**Kick-off: above-knee prosthetic leg with an electronically controlled knee**

A regional rehabilitation service fits and lends legs to thigh amputees and pays for their repairs. Its wearers fall most often on stairs and when sitting down, so it wants a complete leg, from socket to foot, whose knee resists bending when loaded and lets the shin swing freely. We plan 400 a year.

The reference wearer needs a right leg and weighs 125 kg. The knee axis stands 405 mm above the floor and the foot is size 24. The inside of the socket follows each wearer's scan.

- Knee bend: at least 110 degrees. Braking: at least 100 N m up to 75 degrees, and 60 N m at 90.
- Walking: up to 5 km/h. If power fails, the knee must keep its stance resistance.
- Strength: testing follows ISO 10328. Size the leg for 4,130 N down on the knee's upper coupling and, separately, 2,490 N up at the forefoot.
- Whole leg: 3.0 kg. From knee to ankle it must pass under trousers, within 85 mm wide and 110 mm deep.
- Use between charges: 45 hours. Recharging: within 8 hours, with the leg intact.
- Fitting: socket and foot each tilt 6 degrees every way, and the toes turn 20 degrees either way.
- Street use from -10 to 40 °C, with dust and splashes.
- Battery and foot must be exchangeable at the fitter's bench with hand tools.

The clinics stock adult four-sided pyramid couplings (17 mm across the top, 14 degree flanks, 25 mm dome radius, M8 set screws) and 34 mm shin tubes. Ours must fit both.

We have machining, sheet work, welding, printing, moulding and electronics assembly in house. Foundries, laminators, spring makers, heat treaters and coaters supply the rest.

# The design

**What the knee has to resist**

Three cases size the leg. Sitting down asks for braking far into the bend. The forefoot load of 2,490 N acts about 102 mm ahead of the shin, which is 254 N m at the ankle and tries to push the knee past straight. The third case is 4,130 N straight down.

**A brake, not a motor**

The knee has to resist, not to lift. A motor that also drove it with 100 N m at 60 degrees a second would draw at least 105 W, and a cell of 7.4 Wh feeds that for four minutes. So the wearer's hip swings the leg, oil brakes it, and electricity only turns a valve. A rotary vane damper would sit neatly on the axis, but it must seal along flat edges. A piston needs only round seals, so I take a linear damper behind the knee.

**Where the damper pushes**

The bore is 26 mm and a relief ball opens at 160 bar: 16 MPa × 531 mm² = 8.5 kN. The upper pin stands 22 mm behind the axis and 9 mm above it, and the lower pivot is 187 mm below the axis. The levers and braking follow:

| Bend | Lever | Braking |
|---|---|---|
| 0° | 21.0 mm | 178 N m |
| 60° | 20.1 mm | 171 N m |
| 75° | 15.7 mm | 134 N m |
| 90° | 9.9 mm | 84 N m |

The lever reaches zero at 112 degrees. The head has room to bend to 125, but with no stance braking over those last 13 degrees, and a wearer sinking onto a low seat could drop there. A pin at 19 mm behind and 14.3 mm above would move that dead centre past 125, but the rod's eye, 7.5 mm in radius, would then run into the socket's coupling. I leave the pin where it is, and two pads on the bridge stop the knee at 111 degrees, with the underside of the head's lug flat on them, at the cost of some room for kneeling. That shortens the drop but doesn't brake it: braking fades from 84 N m at 90 degrees to 7 at 110, so wearers would have to take low seats on the sound leg, with a hand on support. Whether the service can accept that isn't answered yet; if not, pin and coupling must be redrawn.

**Oil, valve and loss of power**

Oil from below the piston passes a rotary spool and a hand-set throttle. Oil from above it passes a second throttle. Check balls refill the opposite chamber. The rod displaces oil, so a spring-loaded accumulator piston of 22 mm bore gives way by 33.8 × (10/22)² = 7 mm and has 5 mm left for hot oil.

At its stance stop the spool leaves only a 0.4 mm orifice open. A torsion spring returns it there with 25 N mm against about 10 of drag, so a dead battery leaves the knee stiff. Opening takes up to 33 + 10 = 43 N mm. The gearmotor is rated at 40 and peaks at 85, so it passes its rating only briefly. The 89 degree turn takes 0.1 s at 900 degrees a second, and longer against the spring.

Over the last 12 degrees of extension a spigot on the piston plugs the rod guide's nose and helps the extension throttle to cushion the stop. A urethane bumper of 7 × 34 mm then takes 86 N m in late stance: 86 / 0.0231 = 3.7 kN, or 16 MPa. At about 180 N m the head lands on metal, so the forefoot case does not rest on urethane alone.

**Head, axle and battery**

Knee head and upper pyramid are one milled piece of titanium grade 5, because only 11 mm lie between the bearings' bore and the pyramid's neck, which is little for a bolted joint. Two needle bearings of 22 × 28 × 16 carry the head. With the load central, each sees 8.5 / 2 = 4.2 kN when the damper lifts the head at relief, and (254 / 0.0231 - 2,490) / 2 = 4,250 N in the forefoot case. The case-hardened axle is hollow, with a 19 mm bore that holds an 18.6 mm cell. This keeps the shin free for the damper and its electronics.

**The frame**

A carbon shell would be lighter, but it needs bonded metal at the axle, lower pivot and tube clamp. Milling a closed calf from solid wastes most of the block. At 400 a year I choose a sand casting in A356, aged to T6 and then milled at its seats. That asks for draft, 3.3 mm walls and local thickening round the bores. Its back is open above the calf so that the damper can rock by about 7 degrees.

**Socket and foot**

A laminated socket is thinner, but each needs a hand-made positive of the limb. Powder printing in PA12 goes straight from the scan, at the price of 8 mm lower walls. A tempered steel anchor with an M36 × 1.5 thread sets the socket's rotation. Four screws clamp the floor between anchor and an inner plate.

In the foot, carbon leaves would flex further and weigh less. I use a 3 mm spring steel leaf, cut and bent, which rolls onto a 7075 keel. The keel's underside lets the leaf bend from its free shape to a radius of 500 mm and no further. This limits its bending stress to 206,000 × 3 / (2 × 500) = 620 MPa, and the keel takes the rest of the load. A 7075 heel spring on a rubber wedge softens heel strike.

The 34 × 2.5 mm shin tube sees 254,000 × 17 / 30,900 = 140 MPa in the forefoot case, against a yield of about 500 for 7075-T6; fatigue at its clamp has still to be worked out.

**How the remaining pieces are made**

Cylinder and valve block are milled from 7075-T6. Rod, guide, pins and valve pieces are turned, and the wearing ones are hardened or run in bronze. Axle caps and covers are moulded. Bearings, seals, O-rings, gearmotor, cell and connectors are bought.

**Sensing and wiring**

Strain gauges inside the tube read the ankle moment. A ring magnet in the head passes a Hall sensor for the knee angle. One board stands in front of the damper. The motor's lead has slack for the damper's rocking, and the gauge lead has a loop that lets the tube come out with its plug. The cell's two leads leave at the axle's ends, under snap-on caps.

**Assembly and repair**

The bridge, with board, bumper and sensor, is bonded into the frame first. The damper is built and filled on the bench and pinned to the head, and the two enter the frame together. Then come axle, lower pin, cell, tube, foot and socket. With both caps off and its two leads unplugged from the board, the cell slides out. Set screws release the foot. A damper change means pressing out a lower pivot cap and either the axle or the upper pin, which is workshop work.

**Check against the brief**

- Bend of 110 degrees: met, 111.
- Knee axis at 405 mm, foot of size 24: met, 405 mm and about 240 mm long.
- Braking: to be tested. The geometry gives 134 N m at 75 degrees and 84 at 90, but the joint at the rod's ends is in doubt: its shoulders bear 8,500 / 35 = 240 MPa if the threads carry nothing, about the yield of the eye's stainless steel 303. Wider shoulders or a harder eye must cure that.
- Walking at 5 km/h: to be tested.
- Stance resistance without power: to be tested. The return spring has 2.5 times the drag that I estimate, but close to the stop at 111 degrees the damper's short lever leaves almost no resistance, which waits on the service's answer about low seats.
- 4,130 N and 2,490 N: missed. The pyramids' roots worry me most, with little fatigue margin at the foot. A break there means a fall, so the foot adapter, and the head with the same root, metal and 254 N m, need a larger root radius or a stronger metal; which of them, and how much, has to be worked out for the cyclic test.
- 3.0 kg: missed. I estimate 3.5 kg. The metal foot, cast frame and printed socket are the reasons. Carbon leaves, a laminated socket and a lighter frame must together save the half kilogram, at the price of a hand-made positive for each socket; their weights have to be worked out.
- Trouser room: met, 75 mm wide over the axle caps, about 86 mm deep at the calf and 97 at the foot's rim.
- 45 hours: to be tested. It allows 2,000 / 45 = 44 mA on average. Holding the valve open against 23 N mm takes about 0.6 × 23 / 85 = 0.16 A, so continuous walking would fall short. The electronics' supply is laid out for another 50 mA. The service must say how many of the hours are walked; then a lower current or a larger cell has to close the gap.
- Recharge in 8 hours: 2 Ah at 0.4 A is 5 hours plus the taper, about 6, through the socket under the top cover with the leg intact; to be tested.
- Tilt of 6 degrees: met, 7 at both couplings from upright, with longer set screws where needed. The socket's set lean already takes 6 of these backward. Toe turn: met, half a turn each way.
- -10 to 40 °C, dust and splashes: to be tested. The frame's back is open, so the board needs a coating and its plugs need seals, neither of them in the model yet.
- Foot exchange: met, with a 4 mm key on four M8 set screws over the shell's rim. Battery exchange: to be tested, since its plugs must be reached past the damper; if they can't be, their sockets must move.
- Clinic couplings and tubes: met in size, with 17 mm, 14 degrees, 25 mm, M8 and 34 mm as drawn. A stock tube has no gauges, so with one the knee loses the ankle moment. It gets gauges before use, and without their signal the processor must leave the valve at its stance stop, which its software has yet to show.

One more weak spot: the socket comes close to the damper cover at full bend. At 125 degrees I would expect only about 1 mm between them, and a socket tilted back a degree further may use it up. The stop at 111 degrees should widen that gap, to be measured on the first leg with the socket tilted fully back.

The model that follows has neither the stronger pyramids and rod joints nor the lighter foot, socket and frame yet. All of them hold up release.

design.py (build123d, millimetres) builds the pieces and their assembly, and ends with product, the parts list, where each made piece names the folder of its shop programs. Its other words: bodies: what moves as one, the first standing still; joins: how the copies of a body hold; joints: a tree, each at 0 in the pose drawn; after: joints that move first; holds_by: the pair that keeps a setting, or hand, or load; lifted: off the floor for this move; stops: copies that meet at the end of a range; loops: pins that close a linkage; springs: their two ends; cables: drawn only; order: each copy with the way it comes from, and how far; show: about six seconds of the product at work; comes_out: pulls right out; slack: loose by nature, but captive; tube: a soft hose that may be pinched shut; in_place: wound, tied or threaded where it sits; carries: the load of its use; yearly: how many are made in a year; spec: the ratings, loads, sizes and flows of such a product; turn: leaves its place by turning; drives: what moves each axis; tools: tool points with their payload. Part 1 of 4:

FILE: design.py
"""Right above-knee prosthesis with a processor-controlled hydraulic knee.

X points forward, Y to the wearer's left, Z up. Head, frame and socket are built about the knee axis,
the damper's pieces about its lower pivot with Z along the rod, the foot's pieces on the floor under the shin.
"""
import math
from functools import cache

from build123d import *


# ---- Skeleton
KNEE_Z = 405  # knee axis over the floor
LUG = (-23.5, 4)  # middle of the head's rear lug from the knee axis, x and z
CRANK = (-22, 9)  # upper damper pin; it stands over the lug's middle, not in it, to brake the knee until the wearer is seated
PIVOT = (-2, -187)  # lower damper pivot
FLEXION = 111  # the damper's lever reaches zero at 112
SOCKET_LEAN = 6  # the socket is set flexed on its pyramid
TOE_OUT = 4
ALIGN = 7  # tilt of a receiver on its pyramid, each way
WEARER_KG, PROOF_N, FOREFOOT_N, RELIEF_BAR = 125, 4130, 2490, 160
DAMPER_L = math.dist(CRANK, PIVOT)
DAMPER_LEAN = math.degrees(math.atan2(PIVOT[0] - CRANK[0], CRANK[1] - PIVOT[1]))
STROKE = DAMPER_L - math.hypot(*PIVOT) + math.hypot(*CRANK)
LEAD = 0.4  # lead-in chamfer
DRAFT = 1
BLEND_R = 5.5  # inside corner of a milled outline
CONE_D = 11.2  # countersink for an ISO 10642 M5 screw

# ---- Adult modular pyramid and receiver, about the dome's centre
DOME_R = 25
PYRAMID_NECK, PYRAMID_TOP, PYRAMID_W, PYRAMID_FLANK, PYRAMID_ROUND = 23.3, 35, 17, 14, 20
PYRAMID_ROOT = 1  # radius between each flank and the dome
SET_SCREW_Z, SET_SCREW_L, LONG_SET_SCREW_L = 29, 12, 16  # M8, square to the flank; the fitter puts a long one wherever the tilt draws a short one in
RECEIVER_D, RECEIVER_SEAT_D, RECEIVER_EDGE_Z, RECEIVER_SHOULDER = 39, 33, 21, 32
SOCKET_RECEIVER_D = 42  # at its shoulder
WINDOW, WINDOW_R = 25.6, 6.2  # room for the pyramid to tilt
ANCHOR_THREAD, ANCHOR_PITCH, ANCHOR_H = 36, 1.5, 15  # M36 x 1.5 of a threaded socket anchor
CUP_FLOOR, CUP_TOP = 34, 57  # seat of the shin tube

# ---- Socket: height, centre x and y, wall, and radii at every 30 degrees from the front
SOCKET_ROWS = [
    (27, -3, 0, 8, (16, 18, 21, 25, 26, 26, 26, 27, 27, 26, 23, 18)),
    (36, -2, 0, 8, (23, 24, 26, 31, 32, 32, 32, 33, 33, 32, 30, 25)),
    (46, 3, 0, 8, (29, 28, 31, 37, 41, 40, 38, 41, 40, 38, 35, 31)),
    (58, 9, 0, 8, (36, 37, 40, 45, 49, 49, 45, 49, 47, 43, 40, 38)),
    (75, 14, 0, 8, (45, 47, 49, 51, 56, 58, 56, 59, 55, 47, 43, 43)),
    (100, 14, 0, 5.5, (47, 49, 51, 55, 61, 64, 63, 66, 60, 50, 44, 44)),
    (135, 14, 0, 5, (43, 45, 51, 58, 66, 71, 72, 72, 65, 54, 45, 42)),
    (170, 13, -1, 5, (42, 44, 52, 61, 69, 75, 76, 74, 69, 59, 48, 43)),
    (205, 11, -1, 4.5, (43, 45, 54, 65, 73, 76, 77, 76, 71, 63, 55, 47)),
    (240, 9, -2, 4, (45, 46, 55, 70, 76, 78, 79, 78, 72, 66, 63, 53)),
    (270, 5, -3, 3.5, (47, 50, 56, 76, 92, 89, 83, 79, 71, 67, 63, 55)),
    (300, 1, -4, 3.5, (50, 55, 62, 83, 105, 102, 89, 79, 66, 64, 61, 54)),
    (344, -9, -5, 3.5, (54, 58, 71, 94, 117, 118, 100, 78, 58, 54, 56, 57)),
]
BRIM = (292, 290, 283, 272, 255, 240, 239, 251, 267, 278, 285, 288, 288, 291, 303, 323, 334, 339, 339, 335, 322, 305, 297, 294)  # its height at every 15 degrees
BRIM_CENTRE = (1, -4)
LAYER_CREASE, LAYER_EDGE, LAYER_T, LAYER_RUN = 187.5, 196, 0.8, 50  # where the reinforcing layer ends, outside and inside
SOCKET_FLOOR = 15.1  # over the anchor
SKIRT_X, SKIRT_TURN = 1, 16  # where its lower edge starts to rise, and the degrees by which that lies further forward on the outer side
ANCHOR_D, ANCHOR_CLOCK, JAW_H = 44, -10, 9
JAW_SLIT, JAW_ROOT_X = 1, -6  # a second slit parts the jaws from the flange, back to here
FLANGE_D, FLANGE_X = 57, 4.5
FRONT_SCREW, REAR_SCREW, LOBE_R = (14.5, 21), (-15, 17), 5  # two M5 screws before the axis and two behind it
ANCHOR_SCREW_X, ANCHOR_LUG_X, ANCHOR_LUG_W, ANCHOR_LUG_R, SLIT = 23, 27.5, 22, 4, 1.5
PRONG_X, PRONG_L, PRONG_W, PRONG_R, PRONG_T = 8.5, 63, 63, 20, 5
SPACER_D, SPACER_L = 8, 15  # 0.1 short, so that the screws preload the floor with 11 MPa before they bear on metal
PAD_T = 8
RIVET_AT, RIVET_BEARING, RIVET_D, SOCKET_GRIP = (50.8, 18.5, 240.5), 18, 5, 6
TAB_T, TAB_W, TAB_R, TAB_DROP, TAB_JOGGLE, TAB_SWIVEL = 1, 23, 8.5, 14.5, 35, 10
LOOP_WIRE, LOOP_W, LOOP_H, LOOP_R = 2.5, 30, 13, 3.5  # on the wire's centre line, for a 1 inch strap
PATCH, PATCH_R, PATCH_T = 25, 2.5, 1.5
PATCHES = (((-12.3, -62.3, 291), (0.22, 0.97, -0.12)), ((-57, 28, 231), (0.88, -0.44, 0.16)))  # middle of each land, and the way it faces

# ---- Knee head
HEAD_W, LUG_R, LUG_ROUND, NECK_R, NOSE_R, NOSE_BEVEL = 42, 9.5, 1, 6, 26.5, 6
CREST_R = 7.5
DECK_Z, DOME_Z = 18, 2
HUB_R, NOSE_FILLET = 16.5, 1
FORK_W, FORK_FLOOR_R, FORK_RUN_OUT, FORK_BEARINGS = 11.4, 15.3, 31.5, (163, 195)  # its floor follows the hub between two bearings, and runs out in a radius
PIN_D, PIN_BORE = 8, 4.5
PIN_SEAT = 7.95  # the right lug grips the pin, the left one only guides it
AXLE_LIP, AXLE_FLANGE_D, AXLE_END = 16.5, 25, 32.5
AXLE_D, AXLE_BORE, AXLE_GRIP = 22, 19, 0.03
AXLE_STEP_D = 22.2  # in the left cheek, so that the raceway passes it freely
BEARING_OD, BEARING_SEAT, BEARING_L, BEARING_SUNK = 28, 27.97, 16, 1.5  # needle bearing HK2216
MAGNET_BORE, MAGNET_L = 23, 6
THRUST_D, THRUST_T, THRUST_SUNK, END_PLAY = 33, 1.5, 1, 0.1
NUT_H, NUT_SLOT, AXLE_PITCH, AXLE_RELIEF = 2.5, (2.5, 0.8), 0.75, 1.3
NUT_NECK_D, NUT_NECK_H, SNAP_LEAD = 24.2, 1, 25  # a cap's bead snaps in here, on the nut and on the axle's flange
CELL_D, CELL_L, CELL_END = 18.6, 54, 31.5  # 18500 cell with its protection circuit, in a double sleeve
CELL_PAD_D, CELL_PAD_HOLE, CELL_PAD_T, CELL_PAD_SQUEEZE = 18, 6, 12, 2

# ---- Frame: height, front, rear, half width, x of the widest place, fullness in front and behind
FRAME_ROWS = [
    (-282, 22, -22, 22, 0, 2, 2),
    (-257, 22, -22, 22, 0, 2, 2),
    (-237, 22, -22, 22, 0, 2, 2),
    (-212, 23.5, -27.5, 23, -1, 2.2, 2.5),
    (-185, 26, -35.5, 24, -2, 2.4, 2.9),
    (-155, 29, -44.5, 25, -3, 2.5, 3.2),
    (-125, 32, -50, 26, -3, 2.6, 3.5),
    (-95, 34.5, -53, 28, -3, 2.6, 3.6),
    (-60, 37, -55, 30, -1, 2.6, 3.6),
    (-30, 39, -56, 31.5, 0, 2.6, 3.6),
    (-4, 40, -57, 32, 1, 2.6, 3.6),
    (22, 40, -58, 32, 1, 2.6, 3.6),
]
FRAME_END, RIM_Z, RIM_R, BROW_R = -277, 16, 1.5, 6
CHEEK_R = 19
FRAME_WALL, STOCK = 3.3, 1.5
BACK_EDGE = ((-15.3, -13), (-9.7, -23), (-7, -35), (-9, -48), (-14, -60), (-22, -72), (-33, -86), (-43, -98), (-50, -103), (-62, -106))  # from the cheek down to the calf
CHEEK_Y, CHEEK_SLOPE = HEAD_W / 2 - THRUST_SUNK + THRUST_T + END_PLAY, 22  # each cheek's inner face, and its run-out into the wall
WAIST_RIB = ((-20, -8), (4, -8), (-1, -45), (-16, -72), (-32, -90), (-45, -90))  # inside each wall, from the cheek down its rear edge
WAIST_Y, WAIST_RUN = 22.8, 1  # its face under the cheek, and the degrees by which it runs out downward
COLLAR_TOP, COLLAR_FLARE = -214, (8, 35)  # the tube's collar goes on past the end of the slit
GROOVES, GROOVE_W, GROOVE_DEPTH = ((-9, -89, -95), (-15.5, -95, -106), (-21.5, -101, -122), (-28.5, -107, -148)), 2.5, 0.8  # x, top, bottom
TEAR_R, TAIL_X, TAIL_R, TEAR_BLEND = 14.2, 20.5, 5, 8  # the tail is level with the axis, so one cap fits both sides
TEAR_FLOOR, TEAR_KNEE, TEAR_SLOPE, TEAR_PLAY = 30, 16, 20, 0.5
LEAD_HOLE = 5  # passes the plug of a cell's lead
CAP_TOP, CAP_RINGS, CAP_ROUND = 7.5, (9.5, 5.5), 2.5
COVER_ROWS = ((0, 1.8), (1.6, 2.2), (3, 3.5), (4, 6.5))  # height over the rim, inset from the frame's outside
COVER_EDGE = ((19, 31), (12, 28.8), (8.5, 26), (10.5, 23.5), (14, 22), (17.5, 18.8), (21.6, 14.5), (22.6, 7))  # from the round tip of a horn to the middle
COVER_HORN = (22, 4, 2)  # x at which it has that height, and the height toward which it falls over the axis
LEDGE_X, LEDGE_Y, LEDGE_T, LAND_X, SEAT_R, SEAT_FILLET, GLUE = 19.7, 14, 6, 24, 6.2, 0.5, 0.1  # the bridge's seat
DISH_D, DISH_Y, PIVOT_HEAD_Y = 19, 24.4, 23.4
DISH_BODY_D, DISH_GRIP, DISH_SEAT, BOSS_D, BOSS_Y, PIVOT_D, PIVOT_PIN_L = 15, 0.03, 22.8, 22, 18, 10, 42.6
ACCESS_Z, ACCESS_W = (-200, -172), 6  # slot for the ball-end key of the flexion throttle
TUBE_D, TUBE_WALL = 34, 2.5  # 34 mm modular tube
CLAMP_L, CLAMP_PLAY, CLAMP_LIP_D, CLAMP_LIP = 37.5, 0.04, 30, 4
EAR_X, EAR_W, EAR_H, CLAMP_SCREW_X, CLAMP_SCREW_Z, SPOT_FACE = -31, 16, 38, -26.5, (10, 30), (10, 1)
SLIT_SAW, SLIT_END, SLIT_HOLE, SLIT_HOLE_Z = 100, (-42, -270), 6, -225  # the slit runs out in a round hole

# ---- Bridge and electronics
BRIDGE_X, LUG_STOP_Z = 19.7, (-25, -14)  # its rear face under the shelf, and the height of the two pads there that stop the lug
BRIDGE_W, BRIDGE_FRONT, BRIDGE_R, BRIDGE_FOOT, BRIDGE_TOP, UPSTAND_X = 38, 34.3, 34.5, -26, 15.5, 27.2
SHELF_X, SHELF_Z, FOOT_TOP = 18, -7, -18
CHANNEL_W, CHANNEL_TOP, CHANNEL_R, SKIRT_Z = 18, -11, 3.2, -36
BUMPER_T, BUMPER_W, BUMPER_L, BUMPER_R, BUMPER_X, BUMPER_ROOM = 4, 7, 34, 2, 23.1, 0.5  # 16 MPa and 7% in late stance, 23 MPa and 10% at 120 N m
BUMPER_GIVE = 0.6  # at 15%, about 180 N m, the nose lands on the rim of the bumper's pocket
OVERRUN = math.degrees(math.asin(BUMPER_GIVE / BUMPER_X))
JACK_X, JACK_D, JACK_L = 30.8, 5, 14
PEG_X, PEG_Y, PEG_D, PEG_L = 29.8, 8.5, 2.5, 6
BOARD_AT, BOARD_LEAN, BOARD_W, BOARD_L, BOARD_R, BOARD_T = (30.6, -27.5), 4.5, 26, 72, 2, 1
BOARD_SCREWS = ((-5, -4), (5, -4))
TOP_SOCKETS = {"cell plus": (-9.3, -10.5), "service": (-1.5, -10.5), "cell minus": (8.7, -10.5), "angle": (-7.7, -17), "motor": (6, -17)}  # they face the open back of the knee
END_SOCKETS = {"buzz": (-9.3, -68), "gauge": (-1.5, -68)}  # they face down, and are plugged before the board goes in
SENSOR_H, SENSOR_W, SENSOR_T = 4, 5, 2  # in the middle, above the lug's two stop pads and up against the shelf
BOARD_PAD_AT, BOARD_PAD = (0, -66), (10, 8, 6.5)
GAUGE_Z, GAUGE_W, GAUGE_L, GAUGE_T = 24, 6, 6, 0.3
BUNG_T, BUNG_GRIP, TUBE_SOCKET_D, TUBE_SOCKET_L, TUBE_PLUG_L, SERVICE_LOOP_R = 6, 0.6, 8, 9, 13, 8.5
LEAD_D, CABLE_CLIP_AT, CABLE_CLIP = 2.2, (-5, 64), (6, 8, 3.6)

# ---- Damper
BORE, ROD_D, ROD_THREAD, ROD_THREAD_L = 26, 10, 6, 7
UPPER_BORE, UPPER_BORE_Z = 26.4, 97.4  # the piston's seal passes the upper ports without touching them
CYLINDER_W, CYLINDER_TOP, CYLINDER_CORNER, EAR_R, EAR_GAP, FORK_Z = 32, 123, 12, 9.5, 23.4, 7
FLOOR_Z, FLOOR_T, STORE_BORE, STORE_MOUTH, STORE_MOUTH_Z = 44, 3, 22, 23, 11.5
CLIP_Z, CLIP_GROOVE, CLIP_SLOT, CLIP_T = 8.7, 24.1, 1.3, 1.2  # DIN 472 23 x 1.2
GUIDE_THREAD, GUIDE_THREAD_L, GUIDE_L, GUIDE_RING_Z = 28, 6.5, 22, -10.8
GUIDE_D, GUIDE_STEP, GUIDE_TOP_D, GUIDE_H = 30, 13, 24, 17
GUIDE_BUSH_D, GUIDE_BUSH_L, GUIDE_BUSH_Z, SEAL_D, SEAL_ROOM, SPANNER_CIRCLE = 19, 10, -11.5, 18, 6, 18.8
GUIDE_BUSH_BORE = ROD_D + 0.08  # half of this play is left once the bush is pressed in and the rod is chromed
WIPER_D, WIPER_H, WIPER_GROOVE, WIPER_LIP_D = 15, 3, 2, 13.6  # the wiper's heel snaps in under a lip
CUSHION_D, CUSHION_GROOVE_D, CUSHION_BLEED, CUSHION_BLEED_X = 19.2, 22.6, 0.6, 12.2
PISTON_Z, PISTON_H, PISTON_PILOT, SPIGOT_TOP, PISTON_BOSS_D, PISTON_TOP = 92.5, 6, 2, 13, 12, 17.5
GLIDE_Z, GLIDE_D, GLIDE_W, GLIDE_T, GLIDE_CORD = 1.5, 21.1, 2.2, 1.05, 1.78  # groove of a 26 mm piston seal, its PTFE ring and its O-ring
RELIEF_SEAT_D, RELIEF_SEAT_Z, RELIEF_BALL_D, RELIEF_VENT_D, RELIEF_VENT_Z = 1.8, -0.5, 4, 2, 7.5
STORE_Z, STORE_H, STORE_BOSS, STORE_BOSS_D, STORE_RING_Z, STORE_CUP, STORE_CUP_D = 29.5, 7.5, 2.5, 18, 3.6, 8.5, 15
STORE_PLAY = 0.3  # the acetal piston grows more than its bore in hot oil
SEAT_H, SEAT_FLOOR, SEAT_HOLE = 7.6, 1, 6
EYE_R, EYE_W, EYE_T, EYE_L = 7.5, 10, 11, 19
BUSH_OD, PIVOT_BUSH_OD, PIVOT_BUSH_FLANGE, PIVOT_BUSH_L = 10, 12, 18, 7
BLOCK_Z, BLOCK_BACK, BLOCK_PLATE, BLOCK_CHAMFER, BLOCK_BEVEL, BLOCK_STEP, BLOCK_RIB_Y, BAY_R = (25, 118), -30, 3.3, 5.5, 1, 58, -1, 2.2
VALVE_X, COLUMN_Y, PORT_D, WIDE_PORT_D = -24.5, 6.5, 3, 4
STORE_PORT_Z, LOWER_PORT_Z, REFILL_PORT_Z, UPPER_PORT_Z = 38.5, 48.5, 97.3, 107.3
STORE_PORTS = [(-COLUMN_Y, STORE_PORT_Z), (COLUMN_Y, STORE_PORT_Z)]
OUTLETS = [(-COLUMN_Y, LOWER_PORT_Z), (COLUMN_Y, UPPER_PORT_Z)]
PORTS, CHECKS = STORE_PORTS + OUTLETS, [(COLUMN_Y, LOWER_PORT_Z), (COLUMN_Y, REFILL_PORT_Z)]
CHECK_D, CHECK_DEPTH, BALL_D, CHECK_SPRING_D, CHECK_POCKET_D, CHECK_SPRING_SEAT, BYPASS_R = 7, 4.3, 5, 4, 4.3, 2.6, 2.4
BYPASS_BEARINGS = ((180, 0), (135, 45))  # round the lower and the upper ball; the upper pair opens over the piston's seal
BYPASSES = [(y + BYPASS_R * math.cos(math.radians(a)), z + BYPASS_R * math.sin(math.radians(a)))
            for (y, z), bearings in zip(CHECKS, BYPASS_BEARINGS) for a in bearings]  # a check ball stops on the rim of its spring's pocket, and the oil passes it on both sides
FACE_RING_D, CHECK_RING_D, FACE_RING_DEPTH, HEAD_ROOM = 8, 10, 0.75, 5
BLOCK_SCREWS = [(side * 13.3, z) for z in (38.5, 68, 109) for side in (-1, 1)]
MOUTH_D, MOUTH_L, VALVE_THREAD, VALVE_PITCH, VALVE_THREAD_Z, GALLERY_D, CHAMBER_L, GALLERY_TOP = 8, 5, 7, 0.75, 10.8, 6.3, 16, 99.5
NEEDLE_HEAD, NEEDLE_RING_Z, NEEDLE_LIFT = 3.8, 2.35, 1
KEY_AF, KEY_DEPTH, KEY_PILOT = 3, 2.5, (3.1, 3.3)
KEEPER_X, KEEPER_D, KEEPER_T, KEEPER_THREAD_L = -22.5, 8, 0.8, 4  # a washer over the rims of flexion throttle and fill plug
SPOOL_Z = 43  # floor of the stance valve's bore; the heights of its pieces count from here
SLEEVE_STEPS, SLEEVE_L, SLEEVE_GROOVE = ((8, 3.3), (8.5, 10), (9, 15)), 16.3, (6.6, 3)  # each diameter of its bore, and where that ends
SLEEVE_RING_Z = (1.9, 8.6)  # an O-ring on each side of its groove
SLEEVE_SCREW_D, SLEEVE_SCREW_L, SLEEVE_SCREW_Z, SLEEVE_SCREW_TIP = 3, 6, 12.2, 2.9
SPOOL_D, SPOOL_PLAY, SPOOL_L, SPOOL_BORE, SPOOL_PORT_D, SPOOL_VENT_D, STEM_D, STEM_TOP, SPOOL_RING_Z = 5, 0.03, 8.5, 2.8, 2.5, 1, 3, 20.2, 14.7
ORIFICE_D = 0.4  # 0.13 mm2 at the stop, and within 11 degrees of it: 50 N m bends the knee at 45 degrees a second
NOTCH_W, NOTCH_DEPTH, NOTCH_ANGLE = 0.4, 0.4, 15  # from there they add 0.26 mm2 until the cross hole opens
COUPLING_D, COUPLING_Z, COUPLING_SLOT, COUPLING_FLOAT = 6, (16.6, 27), 5.3, 0.2
STOP_PIN_D, STOP_PIN_L, STOP_PIN_Z = 1.5, 10, 18.3
RETURN_WIRE, RETURN_R, RETURN_COILS, RETURN_PITCH, RETURN_TAIL, RETURN_LEG_Y = 0.6, 3.75, 11, 0.65, 1, 4.8
RETURN_WOUND = 285  # degrees from its free form: 25 N mm at the stop and 33 with the valve open, against 10 of drag from gears, ring and stem
BRACKET_T, BRACKET_Z, BRACKET_SCREW_Y, BRACKET_SCREW_Z, SADDLE = 2.5, 71.2, 0.5, (47.5, 54), (2.5, 6.5, 1.3)
MOTOR_D, MOTOR_GEARS, MOTOR_CAN, MOTOR_L, MOTOR_THREAD, MOTOR_PITCH, MOTOR_SHAFT, MOTOR_FLAT, MOTOR_SHAFT_L = 10, 16, 16, 38, 7, 0.5, 3, 2.5, 8
THERMISTOR_AT, THERMISTOR = (-26.5, 114.5), (2.5, 4, 1.2)
HOOD_Z, HOOD_BACK, HOOD_CREASE_Z, HOOD_WALL, HOOD_PLAY, HOOD_SCREW = 76.5, -34.5, 100, 1.6, 0.3, (1.2, 96)
HOOD_TOP, HOOD_RIDGE_X, HOOD_KEY_D, HOOD_RIB, HOOD_RIB_L, HOOD_RIBS = 122.5, -22, 5.5, 1, 33, (HOOD_SCREW[0], 9)
HOOD_SHOULDER = 0.5  # its fall to the right, for each millimetre across
SPRINGS = {  # wire, outside diameter, active coils, free length
    "extension": (1.7, 25, 4.75, 68.5), "store": (1.7, 14.5, 5.75, 33.3), "check": (0.3, CHECK_SPRING_D, 3, 4.2), "relief": (0.9, 4.6, 5, 9.4)}

# ---- Foot: instep x and z, sole x and z, outer and inner y, share of the way down at which each side is widest, fullness of top and sole
FOOT_ROWS = [
    (42, 82, -55, 82, -31, 31, 0.6, 0.55, 2.1, 2.1),
    (46, 75, -59, 59, -32, 33, 0.62, 0.55, 2.2, 2.05),
    (52, 69, -66, 32, -34, 36, 0.66, 0.55, 2.2, 2.1),
    (58, 65, -58, 7, -35, 39, 0.72, 0.52, 2.15, 2.4),
    (64, 61, -32, -2, -36, 36, 0.77, 0.5, 2.15, 2.9),
    (73, 57, 10, 1.5, -36, 33, 0.8, 0.48, 2.1, 3.2),
    (86, 51, 55, 1, -40, 34, 0.78, 0.5, 2.1, 3.4),
    (102, 44, 90, -2, -46, 36, 0.72, 0.52, 2.1, 3.4),
    (121, 37, 117, 2, -44, 36, 0.62, 0.55, 2.6, 3.2),
    (141, 27, 139, 11, -35, 29, 0.55, 0.55, 2.8, 3),
]
TOES = [  # root x and y, tip x and y, width, top at the root and at the nail, underside
    (96, 18, 173, 20.5, 28, 39, 34, 13),
    (100, -1, 171, -0.5, 19, 38, 32, 14),
    (100, -17, 166, -13.5, 17.5, 36, 30, 14),
    (98, -29, 157, -24, 16.5, 32, 28, 13),
    (94, -37, 144, -33, 16, 26, 26, 12),
]
SHELL_TOP = FOOT_ROWS[0][1]
HOLLOW_AT, HOLLOW_SIZE, HOLLOW_DEPTH = (-24, 52), (14, 18), 5  # behind the outer ankle bone: x and z of its middle, and of its spread
WELL_X, WELL_W, HEEL_LEDGE_X = (-46, 32), 50, -39  # a ledge over the heel spring locks the shell on
TUNNEL_ROWS, TUNNEL_W = ((10, 79, 35, 4), (47, 56.5, 36, 3.5), (84, 35, 41, 8), (110, 30.5, 41, 7), (126, 17.5, 41, 2.5)), 46  # x; height, width and corner of the roof
SOLE_LEDGE, SOLE_CORNERS = 1.5, (26, 19)
SOCK_T = 0.7
CUFF_ROWS = ((0, -3, 39, 32), (6, -3, 42, 35), (12, -2, 41, 34.5), (18, -1, 40, 33.5), (24, 0, 38, 32), (30, 0, 36, 30.5), (36, 0, 33, 29.5), (42, 0, 30, 28.5), (48, 0, 29, 28.5))  # height over the shell, centre x, half length, half width
CUFF_FOLDS, CUFF_FOLD = 5, 1.2  # they wind round as they rise
CUFF_H, CUFF_FACING = 39, (-0.15, 0.12, 1)  # its edge stands highest in front and on the outer side
CUFF_ROOM = (30, 26.5)  # its inner radius round the set screws and at its edge
LEAF_TOP, LEAF_T, LEAF_W, LEAF_X, LEAF_SLOPE, LEAF_BEND_X, LEAF_R = 44, 3, 38, (-21, 124), 27, 21, 45
KEEL_TOP, KEEL_W, KEEL_DECK, KEEL_KNEE, KEEL_TIP, KEEL_TOE_L = 68, 32, 23, (82, 32), 4.5, 8
KEEL_WEB, KEEL_POCKET, KEEL_POCKET_R = 8, ((19, 66), (19, 48), (34, 46.5), (82, 27.5)), 3.2  # a pocket in each side leaves an I section
WRAP_R = 500  # the toe spring bends up against the keel to this radius, at 620 MPa, and no further
HEEL_T, HEEL_X, HEEL_W = 4, (-45, 21), 38
WEDGE_X, WEDGE_W, WEDGE_H = (-42, -19), 30, 25
HEEL_Z = LEAF_TOP - LEAF_T - HEEL_T
TOE_Z = HEEL_Z - WEDGE_H  # underside of toe spring and wedge
WELL_FLOOR = TOE_Z - SOCK_T
ADAPTER_D, ADAPTER_Z, FOOT_BOLT_X, FOOT_BOLT_L = 40, 5, 11, 40
ANKLE_Z = KEEL_TOP - ADAPTER_Z  # centre of the foot's dome; its set screws stand over the shell's rim
TUBE_L = KNEE_Z + FRAME_END + CLAMP_L - ANKLE_Z - CUP_FLOOR

UP = (Align.CENTER, Align.CENTER, Align.MIN)
DOWN = (Align.CENTER, Align.CENTER, Align.MAX)
SIDES = (-1, 1)  # the wearer's right, then left


# ---- Sketches that several pieces use

def tan(degrees):
    return math.tan(math.radians(degrees))


def polar(radius, degrees, centre=(0, 0)):
    return centre[0] + radius * math.cos(math.radians(degrees)), centre[1] + radius * math.sin(math.radians(degrees))


def across(y):
    """The side view's plane at y: x forward, its y up, its normal to the wearer's right."""
    return Plane.XZ.offset(-y)


def outward(side, y, x=0, z=0):
    """A place on that side at y from the middle, its Z pointing out."""
    return Pos(x, side * y, z) * Rot(-90 * side, 0, 0)


def half_section(*points):
    """The outline, as radius and height, of a piece that is revolved about Z."""
    return Plane.XZ * Face(Wire.make_polygon(points))


def ring_groove(radius, z, cord):
    """Points, upward, of the groove for an O-ring that seals in a bore of that radius."""
    floor, half = radius - 0.82 * cord, 0.65 * cord
    return [(radius - 0.04, z - half), (floor, z - half), (floor, z + half), (radius - 0.04, z + half)]


def lead_in(radius, z, way=1):
    """Half section of the chamfer at the mouth of a bore; way points into the bore."""
    return half_section((0, z), (radius + LEAD, z), (radius, z + way * LEAD), (0, z + way * LEAD))


def oval(z, front, rear, half, mid, n_front, n_rear, draft=0):
    """A section of the frame: two halves that lean away from the parting by the draft."""
    points = []
    for k in range(17):
        c, s = polar(1, k * 180 / 16)
        n, reach = (n_front, front - mid) if c > 0 else (n_rear, mid - rear)
        out = (abs(c) ** n + abs(s) ** n) ** (-1 / n)
        points.append((mid + (reach - tan(draft) * half * out * s) * out * c, half * out * s))
    step = half * math.pi / 16
    return Face(Wire([
        Edge.make_spline([Vector(x, side * y, z) for x, y in points], [Vector(-tan(draft), side, 0) * step, Vector(-tan(draft), -side, 0) * step], parameters=list(range(17)), scale=False)
        for side in (1, -1)]))


def closed_curve(points):
    return Wire([Edge.make_spline([Vector(p) for p in points], periodic=True, parameters=list(range(len(points) + 1)))])


def blended(rows, steps=3):
    """The rows, with more between them on a smooth curve: a loft through few sections bulges."""
    rows = [[2 * a - b for a, b in zip(*rows[:2])], *rows, [2 * b - a for a, b in zip(*rows[-2:])]]
    return [[b + t * (c - a + t * (2 * a - 5 * b + 4 * c - d + t * (3 * (b - c) + d - a))) / 2 for a, b, c, d in zip(*rows[k:k + 4])]
            for k in range(len(rows) - 3) for t in (i / steps for i in range(steps))] + [rows[-2]]


def teardrop(grow):
    """The outline of an axis cap."""
    with BuildSketch() as outline:
        Circle(TEAR_R + grow)
        with Locations((TAIL_X / 2, 0)):
            SlotCenterToCenter(TAIL_X, 2 * (TAIL_R + grow))
        fillet(outline.vertices().filter_by_position(Axis.X, TEAR_R / 2, TEAR_R + 3), TEAR_BLEND - grow)
    return outline.sketch


def tear_floor(reach=40):
    """In plan, x forward and y outward from the recess's floor: all that lies outside of it. The tail slopes with the frame."""
    return Face(Wire.make_polygon([(-reach, 0), (TEAR_KNEE, 0), (reach, (TEAR_KNEE - reach) * tan(TEAR_SLOPE)), (reach, reach), (-reach, reach)]))


def post_section(low):
    """The round post that the pyramid's flanks are cut from."""
    return half_section((0, low), (PYRAMID_ROUND / 2, low), (PYRAMID_ROUND / 2, PYRAMID_TOP - 1), (PYRAMID_ROUND / 2 - 1, PYRAMID_TOP), (0, PYRAMID_TOP))


@cache
def pyramid():
    """The four-sided pyramid, about its dome's centre. Its root runs out on the dome's flat top."""
    low, high, flat = PYRAMID_NECK - 1, PYRAMID_NECK + PYRAMID_ROOT, math.sqrt(DOME_R ** 2 - PYRAMID_NECK ** 2)
    with BuildPart() as body:
        with BuildSketch(Plane.XY.offset(PYRAMID_TOP)):
            Rectangle(PYRAMID_W, PYRAMID_W)
        extrude(amount=low - PYRAMID_TOP, taper=PYRAMID_FLANK)
        with Locations((0, 0, low)):
            Box(DOME_R, DOME_R, PYRAMID_NECK - low, align=UP)
        fillet(body.faces().filter_by(Axis.Z).sort_by(Axis.Z)[1].inner_wires()[0].edges(), PYRAMID_ROOT)
        revolve(post_section(low), Axis.Z, mode=Mode.INTERSECT)
        revolve(half_section((flat, low), (DOME_R, low), (DOME_R, high), (flat, high)), Axis.Z, mode=Mode.SUBTRACT)
    return body.part


def dome(base_z):
    """Half section of a dome from that height to its pyramid's neck."""
    foot, neck = (math.sqrt(DOME_R ** 2 - z ** 2) for z in (base_z, PYRAMID_NECK))
    with BuildSketch(Plane.XZ) as section:
        with BuildLine():
            Polyline((neck, PYRAMID_NECK), (0, PYRAMID_NECK), (0, base_z), (foot, base_z))
            RadiusArc((foot, base_z), (neck, PYRAMID_NECK), -DOME_R)
        make_face()
    return section.sketch


def set_screw_axis(bearing):
    """A receiver's screw hole: its origin on the flank of an upright pyramid, its Z outward."""
    return Rot(0, 0, bearing) * Pos(PYRAMID_W / 2 - (PYRAMID_TOP - SET_SCREW_Z) * tan(PYRAMID_FLANK), 0, SET_SCREW_Z) * Rot(0, 90 + PYRAMID_FLANK, 0)


def set_screw_tip(bearing, lean=0):
    """How far out in its hole a set screw stands when the rim of its tip meets the pyramid, with the receiver leaning back by that angle."""
    hole, flank = Rot(0, -lean, 0) * set_screw_axis(bearing), set_screw_axis(bearing)
    way, normal = Plane(hole).z_dir, Plane(flank).z_dir
    return (3.4 * math.sin(math.radians(way.get_angle(normal))) - (hole.position - flank.position).dot(normal)) / way.dot(normal)


def set_screw_place(bearing, lean=0, length=SET_SCREW_L):
    return Rot(0, -lean, 0) * set_screw_axis(bearing) * Pos(0, 0, set_screw_tip(bearing, lean) + length)


# ---- Socket

SOCKET_SEAT = Pos(0, 0, DOME_Z) * Rot(0, -SOCKET_LEAN, 0)
ANCHOR_SEAT = SOCKET_SEAT * Pos(0, 0, RECEIVER_SHOULDER) * Rot(0, 0, ANCHOR_CLOCK)
TAB_SEAT = Plane(RIVET_AT, x_dir=(*polar(1, RIVET_BEARING + 90), 0), z_dir=(*polar(1, RIVET_BEARING), 0)).location * Rot(0, 0, TAB_SWIVEL)
PATCH_SEATS = [Plane(at, x_dir=Vector(0, 0, 1).cross(Vector(way)), z_dir=way).location for at, way in PATCHES]
PRONG_SCREWS = [(x, side * y) for x, y in (FRONT_SCREW, REAR_SCREW) for side in SIDES]
LOBES = PRONG_SCREWS[2:]
FLANGE_Z, PRONG_Z = JAW_H + JAW_SLIT, ANCHOR_H + SOCKET_FLOOR


def lobed(d, x, grow=0):
    """A disc with a lobe round each rear screw."""
    with BuildSketch() as outline:
        with Locations((x, 0)):
            Circle(d / 2 + grow)
        with Locations(*LOBES):
            Circle(LOBE_R + grow)
        fillet(outline.vertices().filter_by(lambda v: v.X < 0 and abs(math.hypot(v.X - x, v.Y) - d / 2 - grow) < 0.01 and abs(v.Y) > 1), BLEND_R - grow)
    return outline.sketch


def ring_outline():
    with BuildSketch() as outline:
        add(lobed(ANCHOR_D, 0))
        Rectangle(ANCHOR_LUG_X, ANCHOR_LUG_W, align=(Align.MIN, Align.CENTER))
        fillet(outline.vertices().filter_by_position(Axis.X, ANCHOR_THREAD / 2, ANCHOR_D / 2), BLEND_R)
    return outline.sketch


def prong_outline(grow=0):
    with BuildSketch() as outline:
        with Locations((PRONG_X, 0)):
            RectangleRounded(PRONG_L + 2 * grow, PRONG_W + 2 * grow, PRONG_R + grow)
    return outline.sketch


def make_socket():
    def sections(inside, more):
        return [Face(closed_curve([(*polar(radii[k % 12] - inside * wall + more(z), 30 * k, (x, y)), z) for k in range(6, 18)])) for z, x, y, wall, *radii in blended([(*row[:4], *row[4]) for row in SOCKET_ROWS], 2)]

    def brim(radius):
        return closed_curve([(*polar(radius, 15 * k, BRIM_CENTRE), BRIM[k % 24]) for k in range(5, 29)]).edge()

    with BuildPart() as room:
        loft(sections(1, lambda z: 0))
        split(bisect_by=Plane.XY.offset(LAYER_EDGE))
        loft(sections(1, lambda z: -LAYER_T * min(1, max(0, 1 - (LAYER_EDGE - z) / LAYER_RUN))))
        split(bisect_by=Plane(ANCHOR_SEAT).offset(PRONG_Z))
    with BuildPart() as socket:
        loft(sections(0, lambda z: LAYER_T * (abs(z - LAYER_CREASE) < 1)))
        split(bisect_by=Plane(ANCHOR_SEAT))
        add(room.part, mode=Mode.SUBTRACT)
        add(Solid.extrude(Face.make_surface_from_curves(brim(25), brim(150)), (0, 0, 150)), mode=Mode.SUBTRACT)
        extrude(Plane(ANCHOR_SEAT).offset(ANCHOR_H) * lobed(FLANGE_D, FLANGE_X, 0.2), -ANCHOR_H - 1, mode=Mode.SUBTRACT)  # only the flange touches its pocket
        extrude(Plane(ANCHOR_SEAT).offset(PRONG_Z) * prong_outline(0.3), PRONG_T + PAD_T, mode=Mode.SUBTRACT)
        with BuildSketch(Plane(ANCHOR_SEAT * Rot(90, 0, 0) * Rot(0, SKIRT_TURN, 0))):  # the skirt rises in front, and the clamp's lug and screw lie open
            Polygon((SKIRT_X, -1), (FLANGE_D, -1), (FLANGE_D, JAW_H + JAW_SLIT / 2), (SKIRT_X + FLANGE_Z, JAW_H + JAW_SLIT / 2), align=None)
        extrude(amount=FLANGE_D, both=True, mode=Mode.SUBTRACT)
        with Locations(ANCHOR_SEAT):
            with Locations(*PRONG_SCREWS):
                Cylinder(SPACER_D / 2 + 0.2, PRONG_Z + 1, align=UP, mode=Mode.SUBTRACT)
        with BuildSketch(Plane(TAB_SEAT)):  # land for the strap tab's rivet
            Circle(TAB_R - 1)
        extrude(amount=-SOCKET_GRIP)
        with Locations(TAB_SEAT):
            Cylinder(RIVET_D / 2 + 0.1, 4 * SOCKET_GRIP, mode=Mode.SUBTRACT)
        for seat in PATCH_SEATS:
            with BuildSketch(Plane(seat)):
                RectangleRounded(PATCH + 1, PATCH + 1, 3)
            extrude(amount=-2.8)
            with BuildSketch(Plane(seat)):
                RectangleRounded(PATCH + 1, PATCH + 1, 3)
            extrude(amount=5, mode=Mode.SUBTRACT)
    return socket.part


def make_anchor():
    """The socket is bonded and screwed to its unslit flange. Under that, two free jaws lock the receiver's thread with about 80 N m."""
    with BuildPart() as anchor:
        extrude(ring_outline(), FLANGE_Z)
        fillet(anchor.edges().filter_by(Axis.Y).group_by(Axis.X)[-1].sort_by(Axis.Z)[0], ANCHOR_LUG_R)
        with BuildSketch(Plane.XZ):
            with Locations((JAW_ROOT_X, JAW_H)):
                Rectangle(FLANGE_D, JAW_SLIT, align=(Align.MIN, Align.MIN))
        extrude(amount=FLANGE_D, both=True, mode=Mode.SUBTRACT)
        Box(ANCHOR_LUG_X, SLIT, JAW_H, align=(Align.MIN, Align.CENTER, Align.MIN), mode=Mode.SUBTRACT)
        for d, side in ((5.5, 1), (5, -1)):  # clearance in the outer jaw, M5 in the inner
            with BuildSketch(Plane.XZ):
                with Locations((ANCHOR_SCREW_X, JAW_H / 2)):
                    Circle(d / 2)
            extrude(amount=side * ANCHOR_D / 2, mode=Mode.SUBTRACT)
        with Locations(outward(-1, ANCHOR_LUG_W / 2, ANCHOR_SCREW_X, JAW_H / 2)):  # spot face
            Cylinder(10 / 2, ANCHOR_D / 2, align=UP, mode=Mode.SUBTRACT)
        extrude(Plane.XY.offset(FLANGE_Z) * lobed(FLANGE_D, FLANGE_X), ANCHOR_H - FLANGE_Z)
        Cylinder(ANCHOR_THREAD / 2, ANCHOR_H, align=UP, mode=Mode.SUBTRACT)
        with Locations(*PRONG_SCREWS):
            Cylinder(5 / 2, ANCHOR_H, align=UP, mode=Mode.SUBTRACT)
    return anchor.part


def make_prong_plate():
    with BuildPart() as plate:
        extrude(prong_outline(), PRONG_T)
        with Locations(*[(x, y, PRONG_T) for x, y in PRONG_SCREWS]):
            CounterSinkHole(5.5 / 2, CONE_D / 2, counter_sink_angle=90)
    return plate.part


def make_distal_pad():
    """Covers the plate under the end of the limb"""
    with BuildPart() as cushion:
        with BuildSketch():
            RectangleRounded(PRONG_L, PRONG_W, PRONG_R)
        extrude(amount=PAD_T)
    return cushion.part


def receiver_section(*top):
    """Half section of a receiver: its seat on the dome, then the given points from the outside over the top."""
    seat = math.sqrt(DOME_R ** 2 - (RECEIVER_SEAT_D / 2) ** 2)
    inner = (WINDOW / 2 - 0.8, math.sqrt(DOME_R ** 2 - (WINDOW / 2 - 0.8) ** 2))
    with BuildSketch(Plane.XZ) as section:
        with BuildLine():
            RadiusArc(inner, (RECEIVER_SEAT_D / 2, seat), DOME_R)
            Polyline((RECEIVER_SEAT_D / 2, seat), (RECEIVER_SEAT_D / 2 + 0.7, seat), (RECEIVER_D / 2, RECEIVER_EDGE_Z), *top, (inner[0], top[-1][1]), inner)
        make_face()
    return section.sketch


def receiver(section):
    with BuildPart() as body:
        revolve(section, Axis.Z)
        with BuildSketch():
            RectangleRounded(WINDOW, WINDOW, WINDOW_R)
        extrude(amount=CUP_TOP, mode=Mode.SUBTRACT)
        with Locations(*[set_screw_axis(90 * k) for k in range(4)]):
            Cylinder(8 / 2, RECEIVER_D / 2, align=UP, mode=Mode.SUBTRACT)
    return body.part


def socket_receiver_section():
    r, top, relief = ANCHOR_THREAD / 2, RECEIVER_SHOULDER + ANCHOR_H - 0.5, ANCHOR_THREAD / 2 - 1.1
    return receiver_section((SOCKET_RECEIVER_D / 2, RECEIVER_SHOULDER), (relief, RECEIVER_SHOULDER), (relief, RECEIVER_SHOULDER + 2.5), (r, RECEIVER_SHOULDER + 2.5), (r, top - 1), (r - 1, top))


def ankle_receiver_section():
    r, seat = RECEIVER_D / 2, TUBE_D / 2 + 0.06
    return receiver_section((r, CUP_TOP - 1), (r - 1, CUP_TOP), (seat + LEAD, CUP_TOP), (seat, CUP_TOP - LEAD), (seat, CUP_FLOOR))


def make_socket_receiver():
    return receiver(socket_receiver_section())


def make_ankle_receiver():
    return receiver(ankle_receiver_section())


TAB_FOLD = LOOP_WIRE / 2 + 0.05  # inside radius round the loop's bar
TAB_AIR = 0.04  # between its leaves
TAB_RAMP = (2 * TAB_FOLD - TAB_AIR - 3 * TAB_T * (1 - math.cos(math.radians(TAB_JOGGLE)))) / math.sin(math.radians(TAB_JOGGLE))

TAB_NECK = TAB_DROP - 1  # the upper leaf leaves the bar here, and ramps down onto the lower


def tab_outline():
    with BuildSketch() as outline:
        with BuildLine():
            Polyline(polar(TAB_R, 15), (TAB_W / 2, 1 - TAB_R), (TAB_W / 2, -2 * TAB_DROP), (-TAB_W / 2, -2 * TAB_DROP), (-TAB_W / 2, 1 - TAB_R), polar(TAB_R, 165))
            ThreePointArc(polar(TAB_R, 165), (0, TAB_R), polar(TAB_R, 15))
        make_face()
        Circle(RIVET_D / 2 + 0.1, mode=Mode.SUBTRACT)
    return outline.sketch


def make_strap_tab():
    """A strip folded round the loop; its origin is the rivet's hole, its underside lies on the socket."""
    high, bend = 1.5 * TAB_T + 2 * TAB_FOLD, 1.5 * TAB_T
    with BuildLine(Plane.YZ) as path:
        under = Line((TAB_R + 1, TAB_T / 2), (-TAB_DROP, TAB_T / 2))
        fold = JernArc(under @ 1, under % 1, TAB_FOLD + TAB_T / 2, -180)
        over = Line(fold @ 1, (-TAB_NECK, high))
        down = JernArc(over @ 1, over % 1, bend, -TAB_JOGGLE)
        ramp = Line(down @ 1, down @ 1 + (down % 1) * TAB_RAMP)
        level = JernArc(ramp @ 1, ramp % 1, bend, TAB_JOGGLE)
        Line(level @ 1, (TAB_R + 1, 1.5 * TAB_T + TAB_AIR))
    with BuildPart() as tab:
        with BuildSketch(Plane.XZ.offset(-TAB_R - 1)):
            with Locations((0, TAB_T / 2)):
                Rectangle(TAB_W, TAB_T)
        sweep(path=path.line)
        extrude(tab_outline(), 2 * high, dir=(0, 0, 1), mode=Mode.INTERSECT)
    return tab.part


LOOP_GAP = 0.5


def make_strap_loop():
    """Its origin is the middle of the bar that the tab holds, where the wire's ends meet."""
    w = LOOP_W / 2
    with BuildLine() as path:
        FilletPolyline((LOOP_GAP / 2, 0), (w, 0), (w, -LOOP_H), (-w, -LOOP_H), (-w, 0), (-LOOP_GAP / 2, 0), radius=LOOP_R)
    with BuildPart() as loop:
        with BuildSketch(Plane.YZ.offset(LOOP_GAP / 2)):
            Circle(LOOP_WIRE / 2)
        sweep(path=path.line)
    return loop.part


def make_hook_patch():
    with BuildPart() as patch:
        with BuildSketch():
            RectangleRounded(PATCH, PATCH, PATCH_R)
        extrude(amount=PATCH_T)
    return patch.part


# ---- Knee

LUG_TOP = CRANK[1] + CREST_R
NECK_AT = (-math.sqrt((DECK_Z + NECK_R) ** 2 - (LUG_TOP + NECK_R) ** 2), LUG_TOP + NECK_R)  # centre of the blend between shoulder and lug


def tangent_bearing(centre, radius, other, other_radius):
    """At which a line touches two circles, on the left of the way from the first to the other."""
    return math.degrees(math.atan2(other[1] - centre[1], other[0] - centre[0]) + math.acos((radius - other_radius) / math.dist(centre, other)))


def head_outline(corner=NOSE_FILLET):
    """Side view of the head: nose, deck, shoulder, lug and hub. The nose's underside lies flat on the bridge's rim when the bumper has given way."""
    back, belly = tangent_bearing(LUG, LUG_R, CRANK, CREST_R), tangent_bearing((0, 0), HUB_R, LUG, LUG_R)
    root, tip = (polar(radius, OVERRUN - math.degrees(math.asin(BUMPER_GIVE / radius))) for radius in (HUB_R, NOSE_R))
    brow, neck = (math.sqrt(NOSE_R ** 2 - DECK_Z ** 2), DECK_Z), Vector(NECK_AT) * DECK_Z / (DECK_Z + NECK_R)
    with BuildSketch() as outline:
        with BuildLine():
            Line(root, tip)
            RadiusArc(tip, brow, -NOSE_R)
            Line(brow, (0, DECK_Z))
            RadiusArc((0, DECK_Z), neck, -DECK_Z)
            RadiusArc(neck, (NECK_AT[0], LUG_TOP), NECK_R)
            Line((NECK_AT[0], LUG_TOP), (CRANK[0], LUG_TOP))
            RadiusArc((CRANK[0], LUG_TOP), polar(CREST_R, back, CRANK), -CREST_R)
            Line(polar(CREST_R, back, CRANK), polar(LUG_R, back, LUG))
            ThreePointArc(polar(LUG_R, back, LUG), polar(LUG_R, 180, LUG), polar(LUG_R, belly, LUG))
            Line(polar(LUG_R, belly, LUG), polar(HUB_R, belly))
            ThreePointArc(polar(HUB_R, belly), (0, -HUB_R), root)
        make_face()
        if corner:
            fillet(outline.vertices().sort_by_distance(root)[0], corner)
    return outline.sketch


def make_head():
    """One piece with its dome and pyramid."""
    half = HEAD_W / 2
    with BuildPart() as head:
        extrude(Plane.XZ * head_outline(), half, both=True)
        fillet([edge for face in head.faces().filter_by(Axis.Y) for edge in face.edges()], LUG_ROUND)
        for side in (1, -1):  # the nose is bevelled to pass the top cover
            with BuildSketch(Plane.XY.rotated((0, 20, 0))):
                Polygon((NOSE_R + 1, side * (half - NOSE_BEVEL - 1)), (NOSE_R + 1, side * (half + LEAD)), (NOSE_R - NOSE_BEVEL - LEAD, side * (half + LEAD)), align=None)
            revolve(axis=-Axis.Y, revolution_arc=110, mode=Mode.SUBTRACT)
        with BuildPart():
            revolve(Pos(0, 0, DOME_Z) * dome(LUG_TOP - DOME_Z), Axis.Z)
            Box(2 * DOME_R, HEAD_W - 2 * LUG_ROUND, 3 * DOME_R, mode=Mode.INTERSECT)
        with Locations((0, 0, DOME_Z)):
            add(pyramid())
        with BuildSketch(Plane.XZ):  # fork for the rod's eye
            with BuildLine(mode=Mode.PRIVATE):
                middle = CenterArc((0, 0), FORK_FLOOR_R + FORK_RUN_OUT, FORK_BEARINGS[0], FORK_BEARINGS[1] - FORK_BEARINGS[0])
            SlotArc(middle, 2 * FORK_RUN_OUT)
        extrude(amount=FORK_W / 2, both=True, mode=Mode.SUBTRACT)
        with Locations(*[outward(side, half) for side in SIDES]):  # each thrust washer lies in a recess
            Cylinder(THRUST_D / 2 + 0.1, THRUST_SUNK, align=DOWN, mode=Mode.SUBTRACT)
        with Locations(across(half)):
            Cylinder(BEARING_SEAT / 2, HEAD_W, align=UP, mode=Mode.SUBTRACT)
            with Locations(CRANK):
                Cylinder(PIN_SEAT / 2, HEAD_W, align=UP, mode=Mode.SUBTRACT)
                Cylinder(PIN_D / 2, half, align=UP, mode=Mode.SUBTRACT)
        chamfer(head.edges().filter_by(GeomType.CIRCLE).filter_by(lambda e: e.is_closed and e.radius <= BEARING_OD / 2 and abs(e.center().Y) > half - THRUST_SUNK - 0.01), LEAD)
    return head.part


def axle_section():
    """Z runs toward the wearer's left. Its flange has the nut's neck and lead-in, for the left cap."""
    r, step, bore, lip, neck, flange = AXLE_D / 2, AXLE_STEP_D / 2, AXLE_BORE / 2, AXLE_LIP / 2, NUT_NECK_D / 2, AXLE_FLANGE_D / 2
    return half_section((bore + 0.3, -AXLE_END), (r - 0.5, -AXLE_END), (r, 0.5 - AXLE_END), (r, -TEAR_FLOOR), (r - 0.5, -TEAR_FLOOR), (r - 0.5, AXLE_RELIEF - TEAR_FLOOR), (r, AXLE_RELIEF - TEAR_FLOOR),
                        (r, CHEEK_Y), (step, CHEEK_Y + LEAD), (step, TEAR_FLOOR - 0.9), (r - 0.2, TEAR_FLOOR - 0.9), (r - 0.2, TEAR_FLOOR), (neck, TEAR_FLOOR), (neck, TEAR_FLOOR + NUT_NECK_H),
                        (flange, TEAR_FLOOR + NUT_NECK_H), (flange, AXLE_END - 1), (flange - tan(SNAP_LEAD), AXLE_END), (lip, AXLE_END), (lip, CELL_END), (bore, CELL_END), (bore, 0.3 - AXLE_END))


def make_axle():
    with BuildPart() as axle:
        revolve(axle_section(), Axis.Z)
    return axle.part


def axle_nut_section():
    r = AXLE_FLANGE_D / 2
    return half_section((AXLE_D / 2, 0), (NUT_NECK_D / 2, 0), (NUT_NECK_D / 2, NUT_NECK_H), (r, NUT_NECK_H), (r, NUT_H - 1), (r - tan(SNAP_LEAD), NUT_H), (AXLE_D / 2, NUT_H))


def make_axle_nut():
    with BuildPart() as nut:
        revolve(axle_nut_section(), Axis.Z)
        with Locations((0, 0, NUT_H)):  # for the spanner
            Box(2 * AXLE_FLANGE_D, *NUT_SLOT, align=DOWN, mode=Mode.SUBTRACT)
    return nut.part


def make_cell_pad():
    """Holds the cell against the axle's lip; its black lead passes through the middle"""
    return sleeve(CELL_PAD_D, CELL_PAD_HOLE, CELL_PAD_T)


def make_thrust_washer():
    with BuildPart() as washer:
        with BuildSketch():
            Circle(THRUST_D / 2)
            Circle(AXLE_D / 2 + 0.2, mode=Mode.SUBTRACT)
        extrude(amount=THRUST_T)
    return washer.part


def pin_section(length, d, bore):
    r, end = d / 2, length / 2
    return half_section((bore / 2 + LEAD, -end), (r - LEAD, -end), (r, LEAD - end), (r, end - LEAD), (r - LEAD, end), (bore / 2 + LEAD, end), (bore / 2, end - LEAD), (bore / 2, LEAD - end))


def upper_pin_section():
    return pin_section(HEAD_W - 2 * LEAD, PIN_D - 0.01, PIN_BORE)


def make_upper_pin():
    with BuildPart() as pin:
        revolve(upper_pin_section(), Axis.Z)
    return pin.part


PIVOT_THREAD_L = 9.5  # M5 at each end
DISH_HOLE = CONE_D - 2 * (PIVOT_HEAD_Y - PIVOT_PIN_L / 2) + 0.5  # through the floor of a dish, 7.5 under a head of 9.4 at least
PIVOT_CONE_R = DISH_HOLE / 2  # the pin's ends clear the screws' heads


def lower_pin_section():
    """Solid between its two tapped ends."""
    r, end = PIVOT_D / 2 - 0.015, PIVOT_PIN_L / 2
    drilled = end - PIVOT_THREAD_L - 1.5
    half = [(0, drilled), (2.1, drilled), (2.1, end - PIVOT_THREAD_L), (2.5, end - PIVOT_THREAD_L), (2.5, end - PIVOT_CONE_R + 2.5), (PIVOT_CONE_R, end), (r - 0.3, end), (r, end - 0.3)]
    return half_section(*half, *[(x, -z) for x, z in reversed(half)])


def make_lower_pin():
    with BuildPart() as pin:
        revolve(lower_pin_section(), Axis.Z)
    return pin.part


DISH_FOOT = CYLINDER_W / 2 + 1 + END_PLAY  # behind the flange of the damper's bush


def pivot_dish_section():
    """The bright pivot head. It caps the pin's end."""
    top, seat, head, floor = (y - DISH_FOOT for y in (DISH_Y, DISH_SEAT, PIVOT_HEAD_Y, PIVOT_PIN_L / 2))
    r, cone, hole = PIVOT_D / 2, CONE_D / 2, DISH_HOLE / 2
    return half_section((r + LEAD, 0), (DISH_BODY_D / 2 - LEAD, 0), (DISH_BODY_D / 2, LEAD), (DISH_BODY_D / 2, seat), (DISH_D / 2, seat), (DISH_D / 2, top - LEAD), (DISH_D / 2 - LEAD, top),
                        (DISH_D / 2 - 2 * LEAD, top), (cone, head), (hole, head - cone + hole), (hole, floor), (r, floor), (r, LEAD))


def make_pivot_dish():
    with BuildPart() as dish:
        revolve(pivot_dish_section(), Axis.Z)
    return dish.part


@cache
def frame_skin(inset=0):
    with BuildPart() as skin:
        loft([oval(z, front - inset, rear + inset, half - inset, mid, nf, nr, 1.5 * DRAFT) for z, front, rear, half, mid, nf, nr in FRAME_ROWS])
    return skin.part


BRIDGE_CENTRE = (BRIDGE_FRONT - BRIDGE_R, 0)
TUBE_SEAT_Z = FRAME_END + CLAMP_L
LEAD_HOLE_AT = (TAIL_X + 0.5, 0)


@cache
def frame_core():
    """The frame's inside as cast, with the tube's collar, pads and ribs for the cheeks, bosses for the lower pivot, and lands and ledges for the bridge."""
    (low, *_), (high, front, _, half, *_) = FRAME_ROWS[0], FRAME_ROWS[-1]
    lip, ledge, pad_r = TUBE_SEAT_Z + CLAMP_LIP, BRIDGE_FOOT + STOCK, CHEEK_R - STOCK / tan(CHEEK_SLOPE)
    collar = CLAMP_LIP_D / 2 + (COLLAR_TOP - lip) * tan(COLLAR_FLARE[0])
    with BuildPart() as lands:
        with BuildSketch(across(LEDGE_Y)):
            Polygon((LAND_X, high + 1), (LAND_X, ledge), (LEDGE_X, ledge), (LEDGE_X, ledge - LEDGE_T), (front, ledge - LEDGE_T - 2 * (front - LEDGE_X)), (front, high + 1), align=None)
        extrude(amount=half - LEDGE_Y, dir=(0, 1, 0))
        with Locations((*BRIDGE_CENTRE, ledge)):
            Cylinder(BRIDGE_R - STOCK, high + 2 - ledge, align=UP, mode=Mode.SUBTRACT)
        with BuildSketch(Plane(Pos(0, WAIST_Y, -CHEEK_R) * Rot(WAIST_RUN, 0, 0) * Pos(0, 0, CHEEK_R) * Plane.XZ.location)):
            Polygon(*WAIST_RIB[::-1], align=None)
        extrude(amount=-9, taper=-55)
        mirror(about=Plane.XZ)
    with BuildPart() as core:
        add(frame_skin(FRAME_WALL))
        revolve(half_section((CLAMP_LIP_D / 2, low - 1), (half, low - 1), (half, COLLAR_TOP + (half - collar) / tan(COLLAR_FLARE[1])), (collar, COLLAR_TOP), (CLAMP_LIP_D / 2, lip)), Axis.Z, mode=Mode.SUBTRACT)
        with Locations(*[outward(side, CHEEK_Y - STOCK) for side in SIDES]):
            Cone(pad_r, pad_r + 10 / tan(CHEEK_SLOPE), 10, align=UP, mode=Mode.SUBTRACT)
        with Locations(*[outward(side, BOSS_Y, *PIVOT) for side in SIDES]):
            Cone(BOSS_D / 2, BOSS_D / 2 + 8, 6, align=UP, mode=Mode.SUBTRACT)
        add(lands.part, mode=Mode.SUBTRACT)
    return core.part


def frame_outline():
    """Side view of the casting."""
    brow, heel, end = (math.sqrt(CHEEK_R ** 2 - RIM_Z ** 2), RIM_Z), polar(CHEEK_R, 190), FRAME_END - 2 * STOCK
    with BuildSketch(Plane.XZ) as outline:
        with BuildLine():
            ThreePointArc(brow, polar(CHEEK_R, 135), heel)
            Spline(heel, *BACK_EDGE, tangents=(polar(1, 280), polar(1, 190)))
            Polyline(BACK_EDGE[-1], (BACK_EDGE[-1][0], end), (50, end), (50, RIM_Z), brow)
        make_face()
        fillet(outline.vertices().sort_by_distance((brow[0], 0, brow[1]))[0], BROW_R)
    return outline.sketch


@cache
def cap_recess():
    """On the left side, down to its finished floor."""
    with BuildPart() as recess:
        extrude(across(TEAR_FLOOR - 6) * teardrop(TEAR_PLAY - 6 * tan(2 * DRAFT)), -12, taper=-2 * DRAFT)
        extrude(Pos(0, TEAR_FLOOR, 0) * tear_floor(), 20, both=True, mode=Mode.INTERSECT)
    return recess.part


@cache
def frame_form():
    """The casting's outside, filled: its rim is rounded, and the clamp's ear stands behind its lower end."""
    with BuildPart() as form:
        add(frame_skin())
        extrude(frame_outline(), 40, taper=DRAFT, mode=Mode.INTERSECT)
        rim = form.edges().filter_by(lambda e: e.center().Z > BACK_EDGE[-1][1] and e.bounding_box().size.X > 1 and e.bounding_box().size.Y > 0.001 and e.bounding_box().size.Z < -BACK_EDGE[-1][1])
        fillet(rim, RIM_R)
        with BuildSketch(Plane.XZ) as ear:
            foot, root = FRAME_END - STOCK, -TUBE_D / 2
            Polygon((root, foot), (root, FRAME_END + EAR_H + root - EAR_X), (EAR_X, FRAME_END + EAR_H - 3), (EAR_X, foot), align=None)
            fillet(ear.vertices().sort_by_distance((EAR_X, 0, FRAME_END + EAR_H))[0], 5)
        extrude(amount=EAR_W / 2, taper=1.5 * DRAFT)
        mirror(about=Plane.XZ)
    return form.part


def bridge_outline(rear=SHELF_X, grow=0):
    """In plan, across its feet; grown by the glue line, it is the bridge's seat."""
    with BuildSketch() as outline:
        with Locations(BRIDGE_CENTRE):
            Circle(BRIDGE_R + grow)
        with Locations((rear, 0)):
            Rectangle(2 * BRIDGE_R, 2 * (CHEEK_Y - GLUE + grow), align=(Align.MIN, Align.CENTER), mode=Mode.INTERSECT)
        fillet(outline.vertices().filter_by_position(Axis.X, rear + 1, BRIDGE_FRONT - 1), SEAT_R - GLUE + grow)
    return outline.sketch


@cache
def bridge_seat():
    with BuildPart() as seat:
        extrude(Plane.XY.offset(BRIDGE_FOOT) * bridge_outline(0, GLUE), RIM_Z + 5 - BRIDGE_FOOT)
        fillet(seat.edges().group_by(Axis.Z)[0].filter_by(lambda e: e.center().X > 1), SEAT_FILLET)
    return seat.part


AXLE_SEATS = {-1: AXLE_D - AXLE_GRIP, 1: AXLE_STEP_D - AXLE_GRIP}
DISH_BORE, TUBE_SEAT_D, EAR_Y = DISH_BODY_D - DISH_GRIP, TUBE_D + CLAMP_PLAY, EAR_W / 2 - SPOT_FACE[1]
CLAMP_SCREWS = [(CLAMP_SCREW_X, FRAME_END + z) for z in CLAMP_SCREW_Z]


@cache
def frame_grooves():
    with BuildPart() as grooves:
        with BuildSketch(across(0)):
            for x, top, bottom in GROOVES:
                with Locations((x, (top + bottom) / 2)):
                    SlotOverall(top - bottom, GROOVE_W, rotation=90)
        extrude(amount=35, both=True)
        add(frame_skin(GROOVE_DEPTH), mode=Mode.SUBTRACT)
    return grooves.solids()
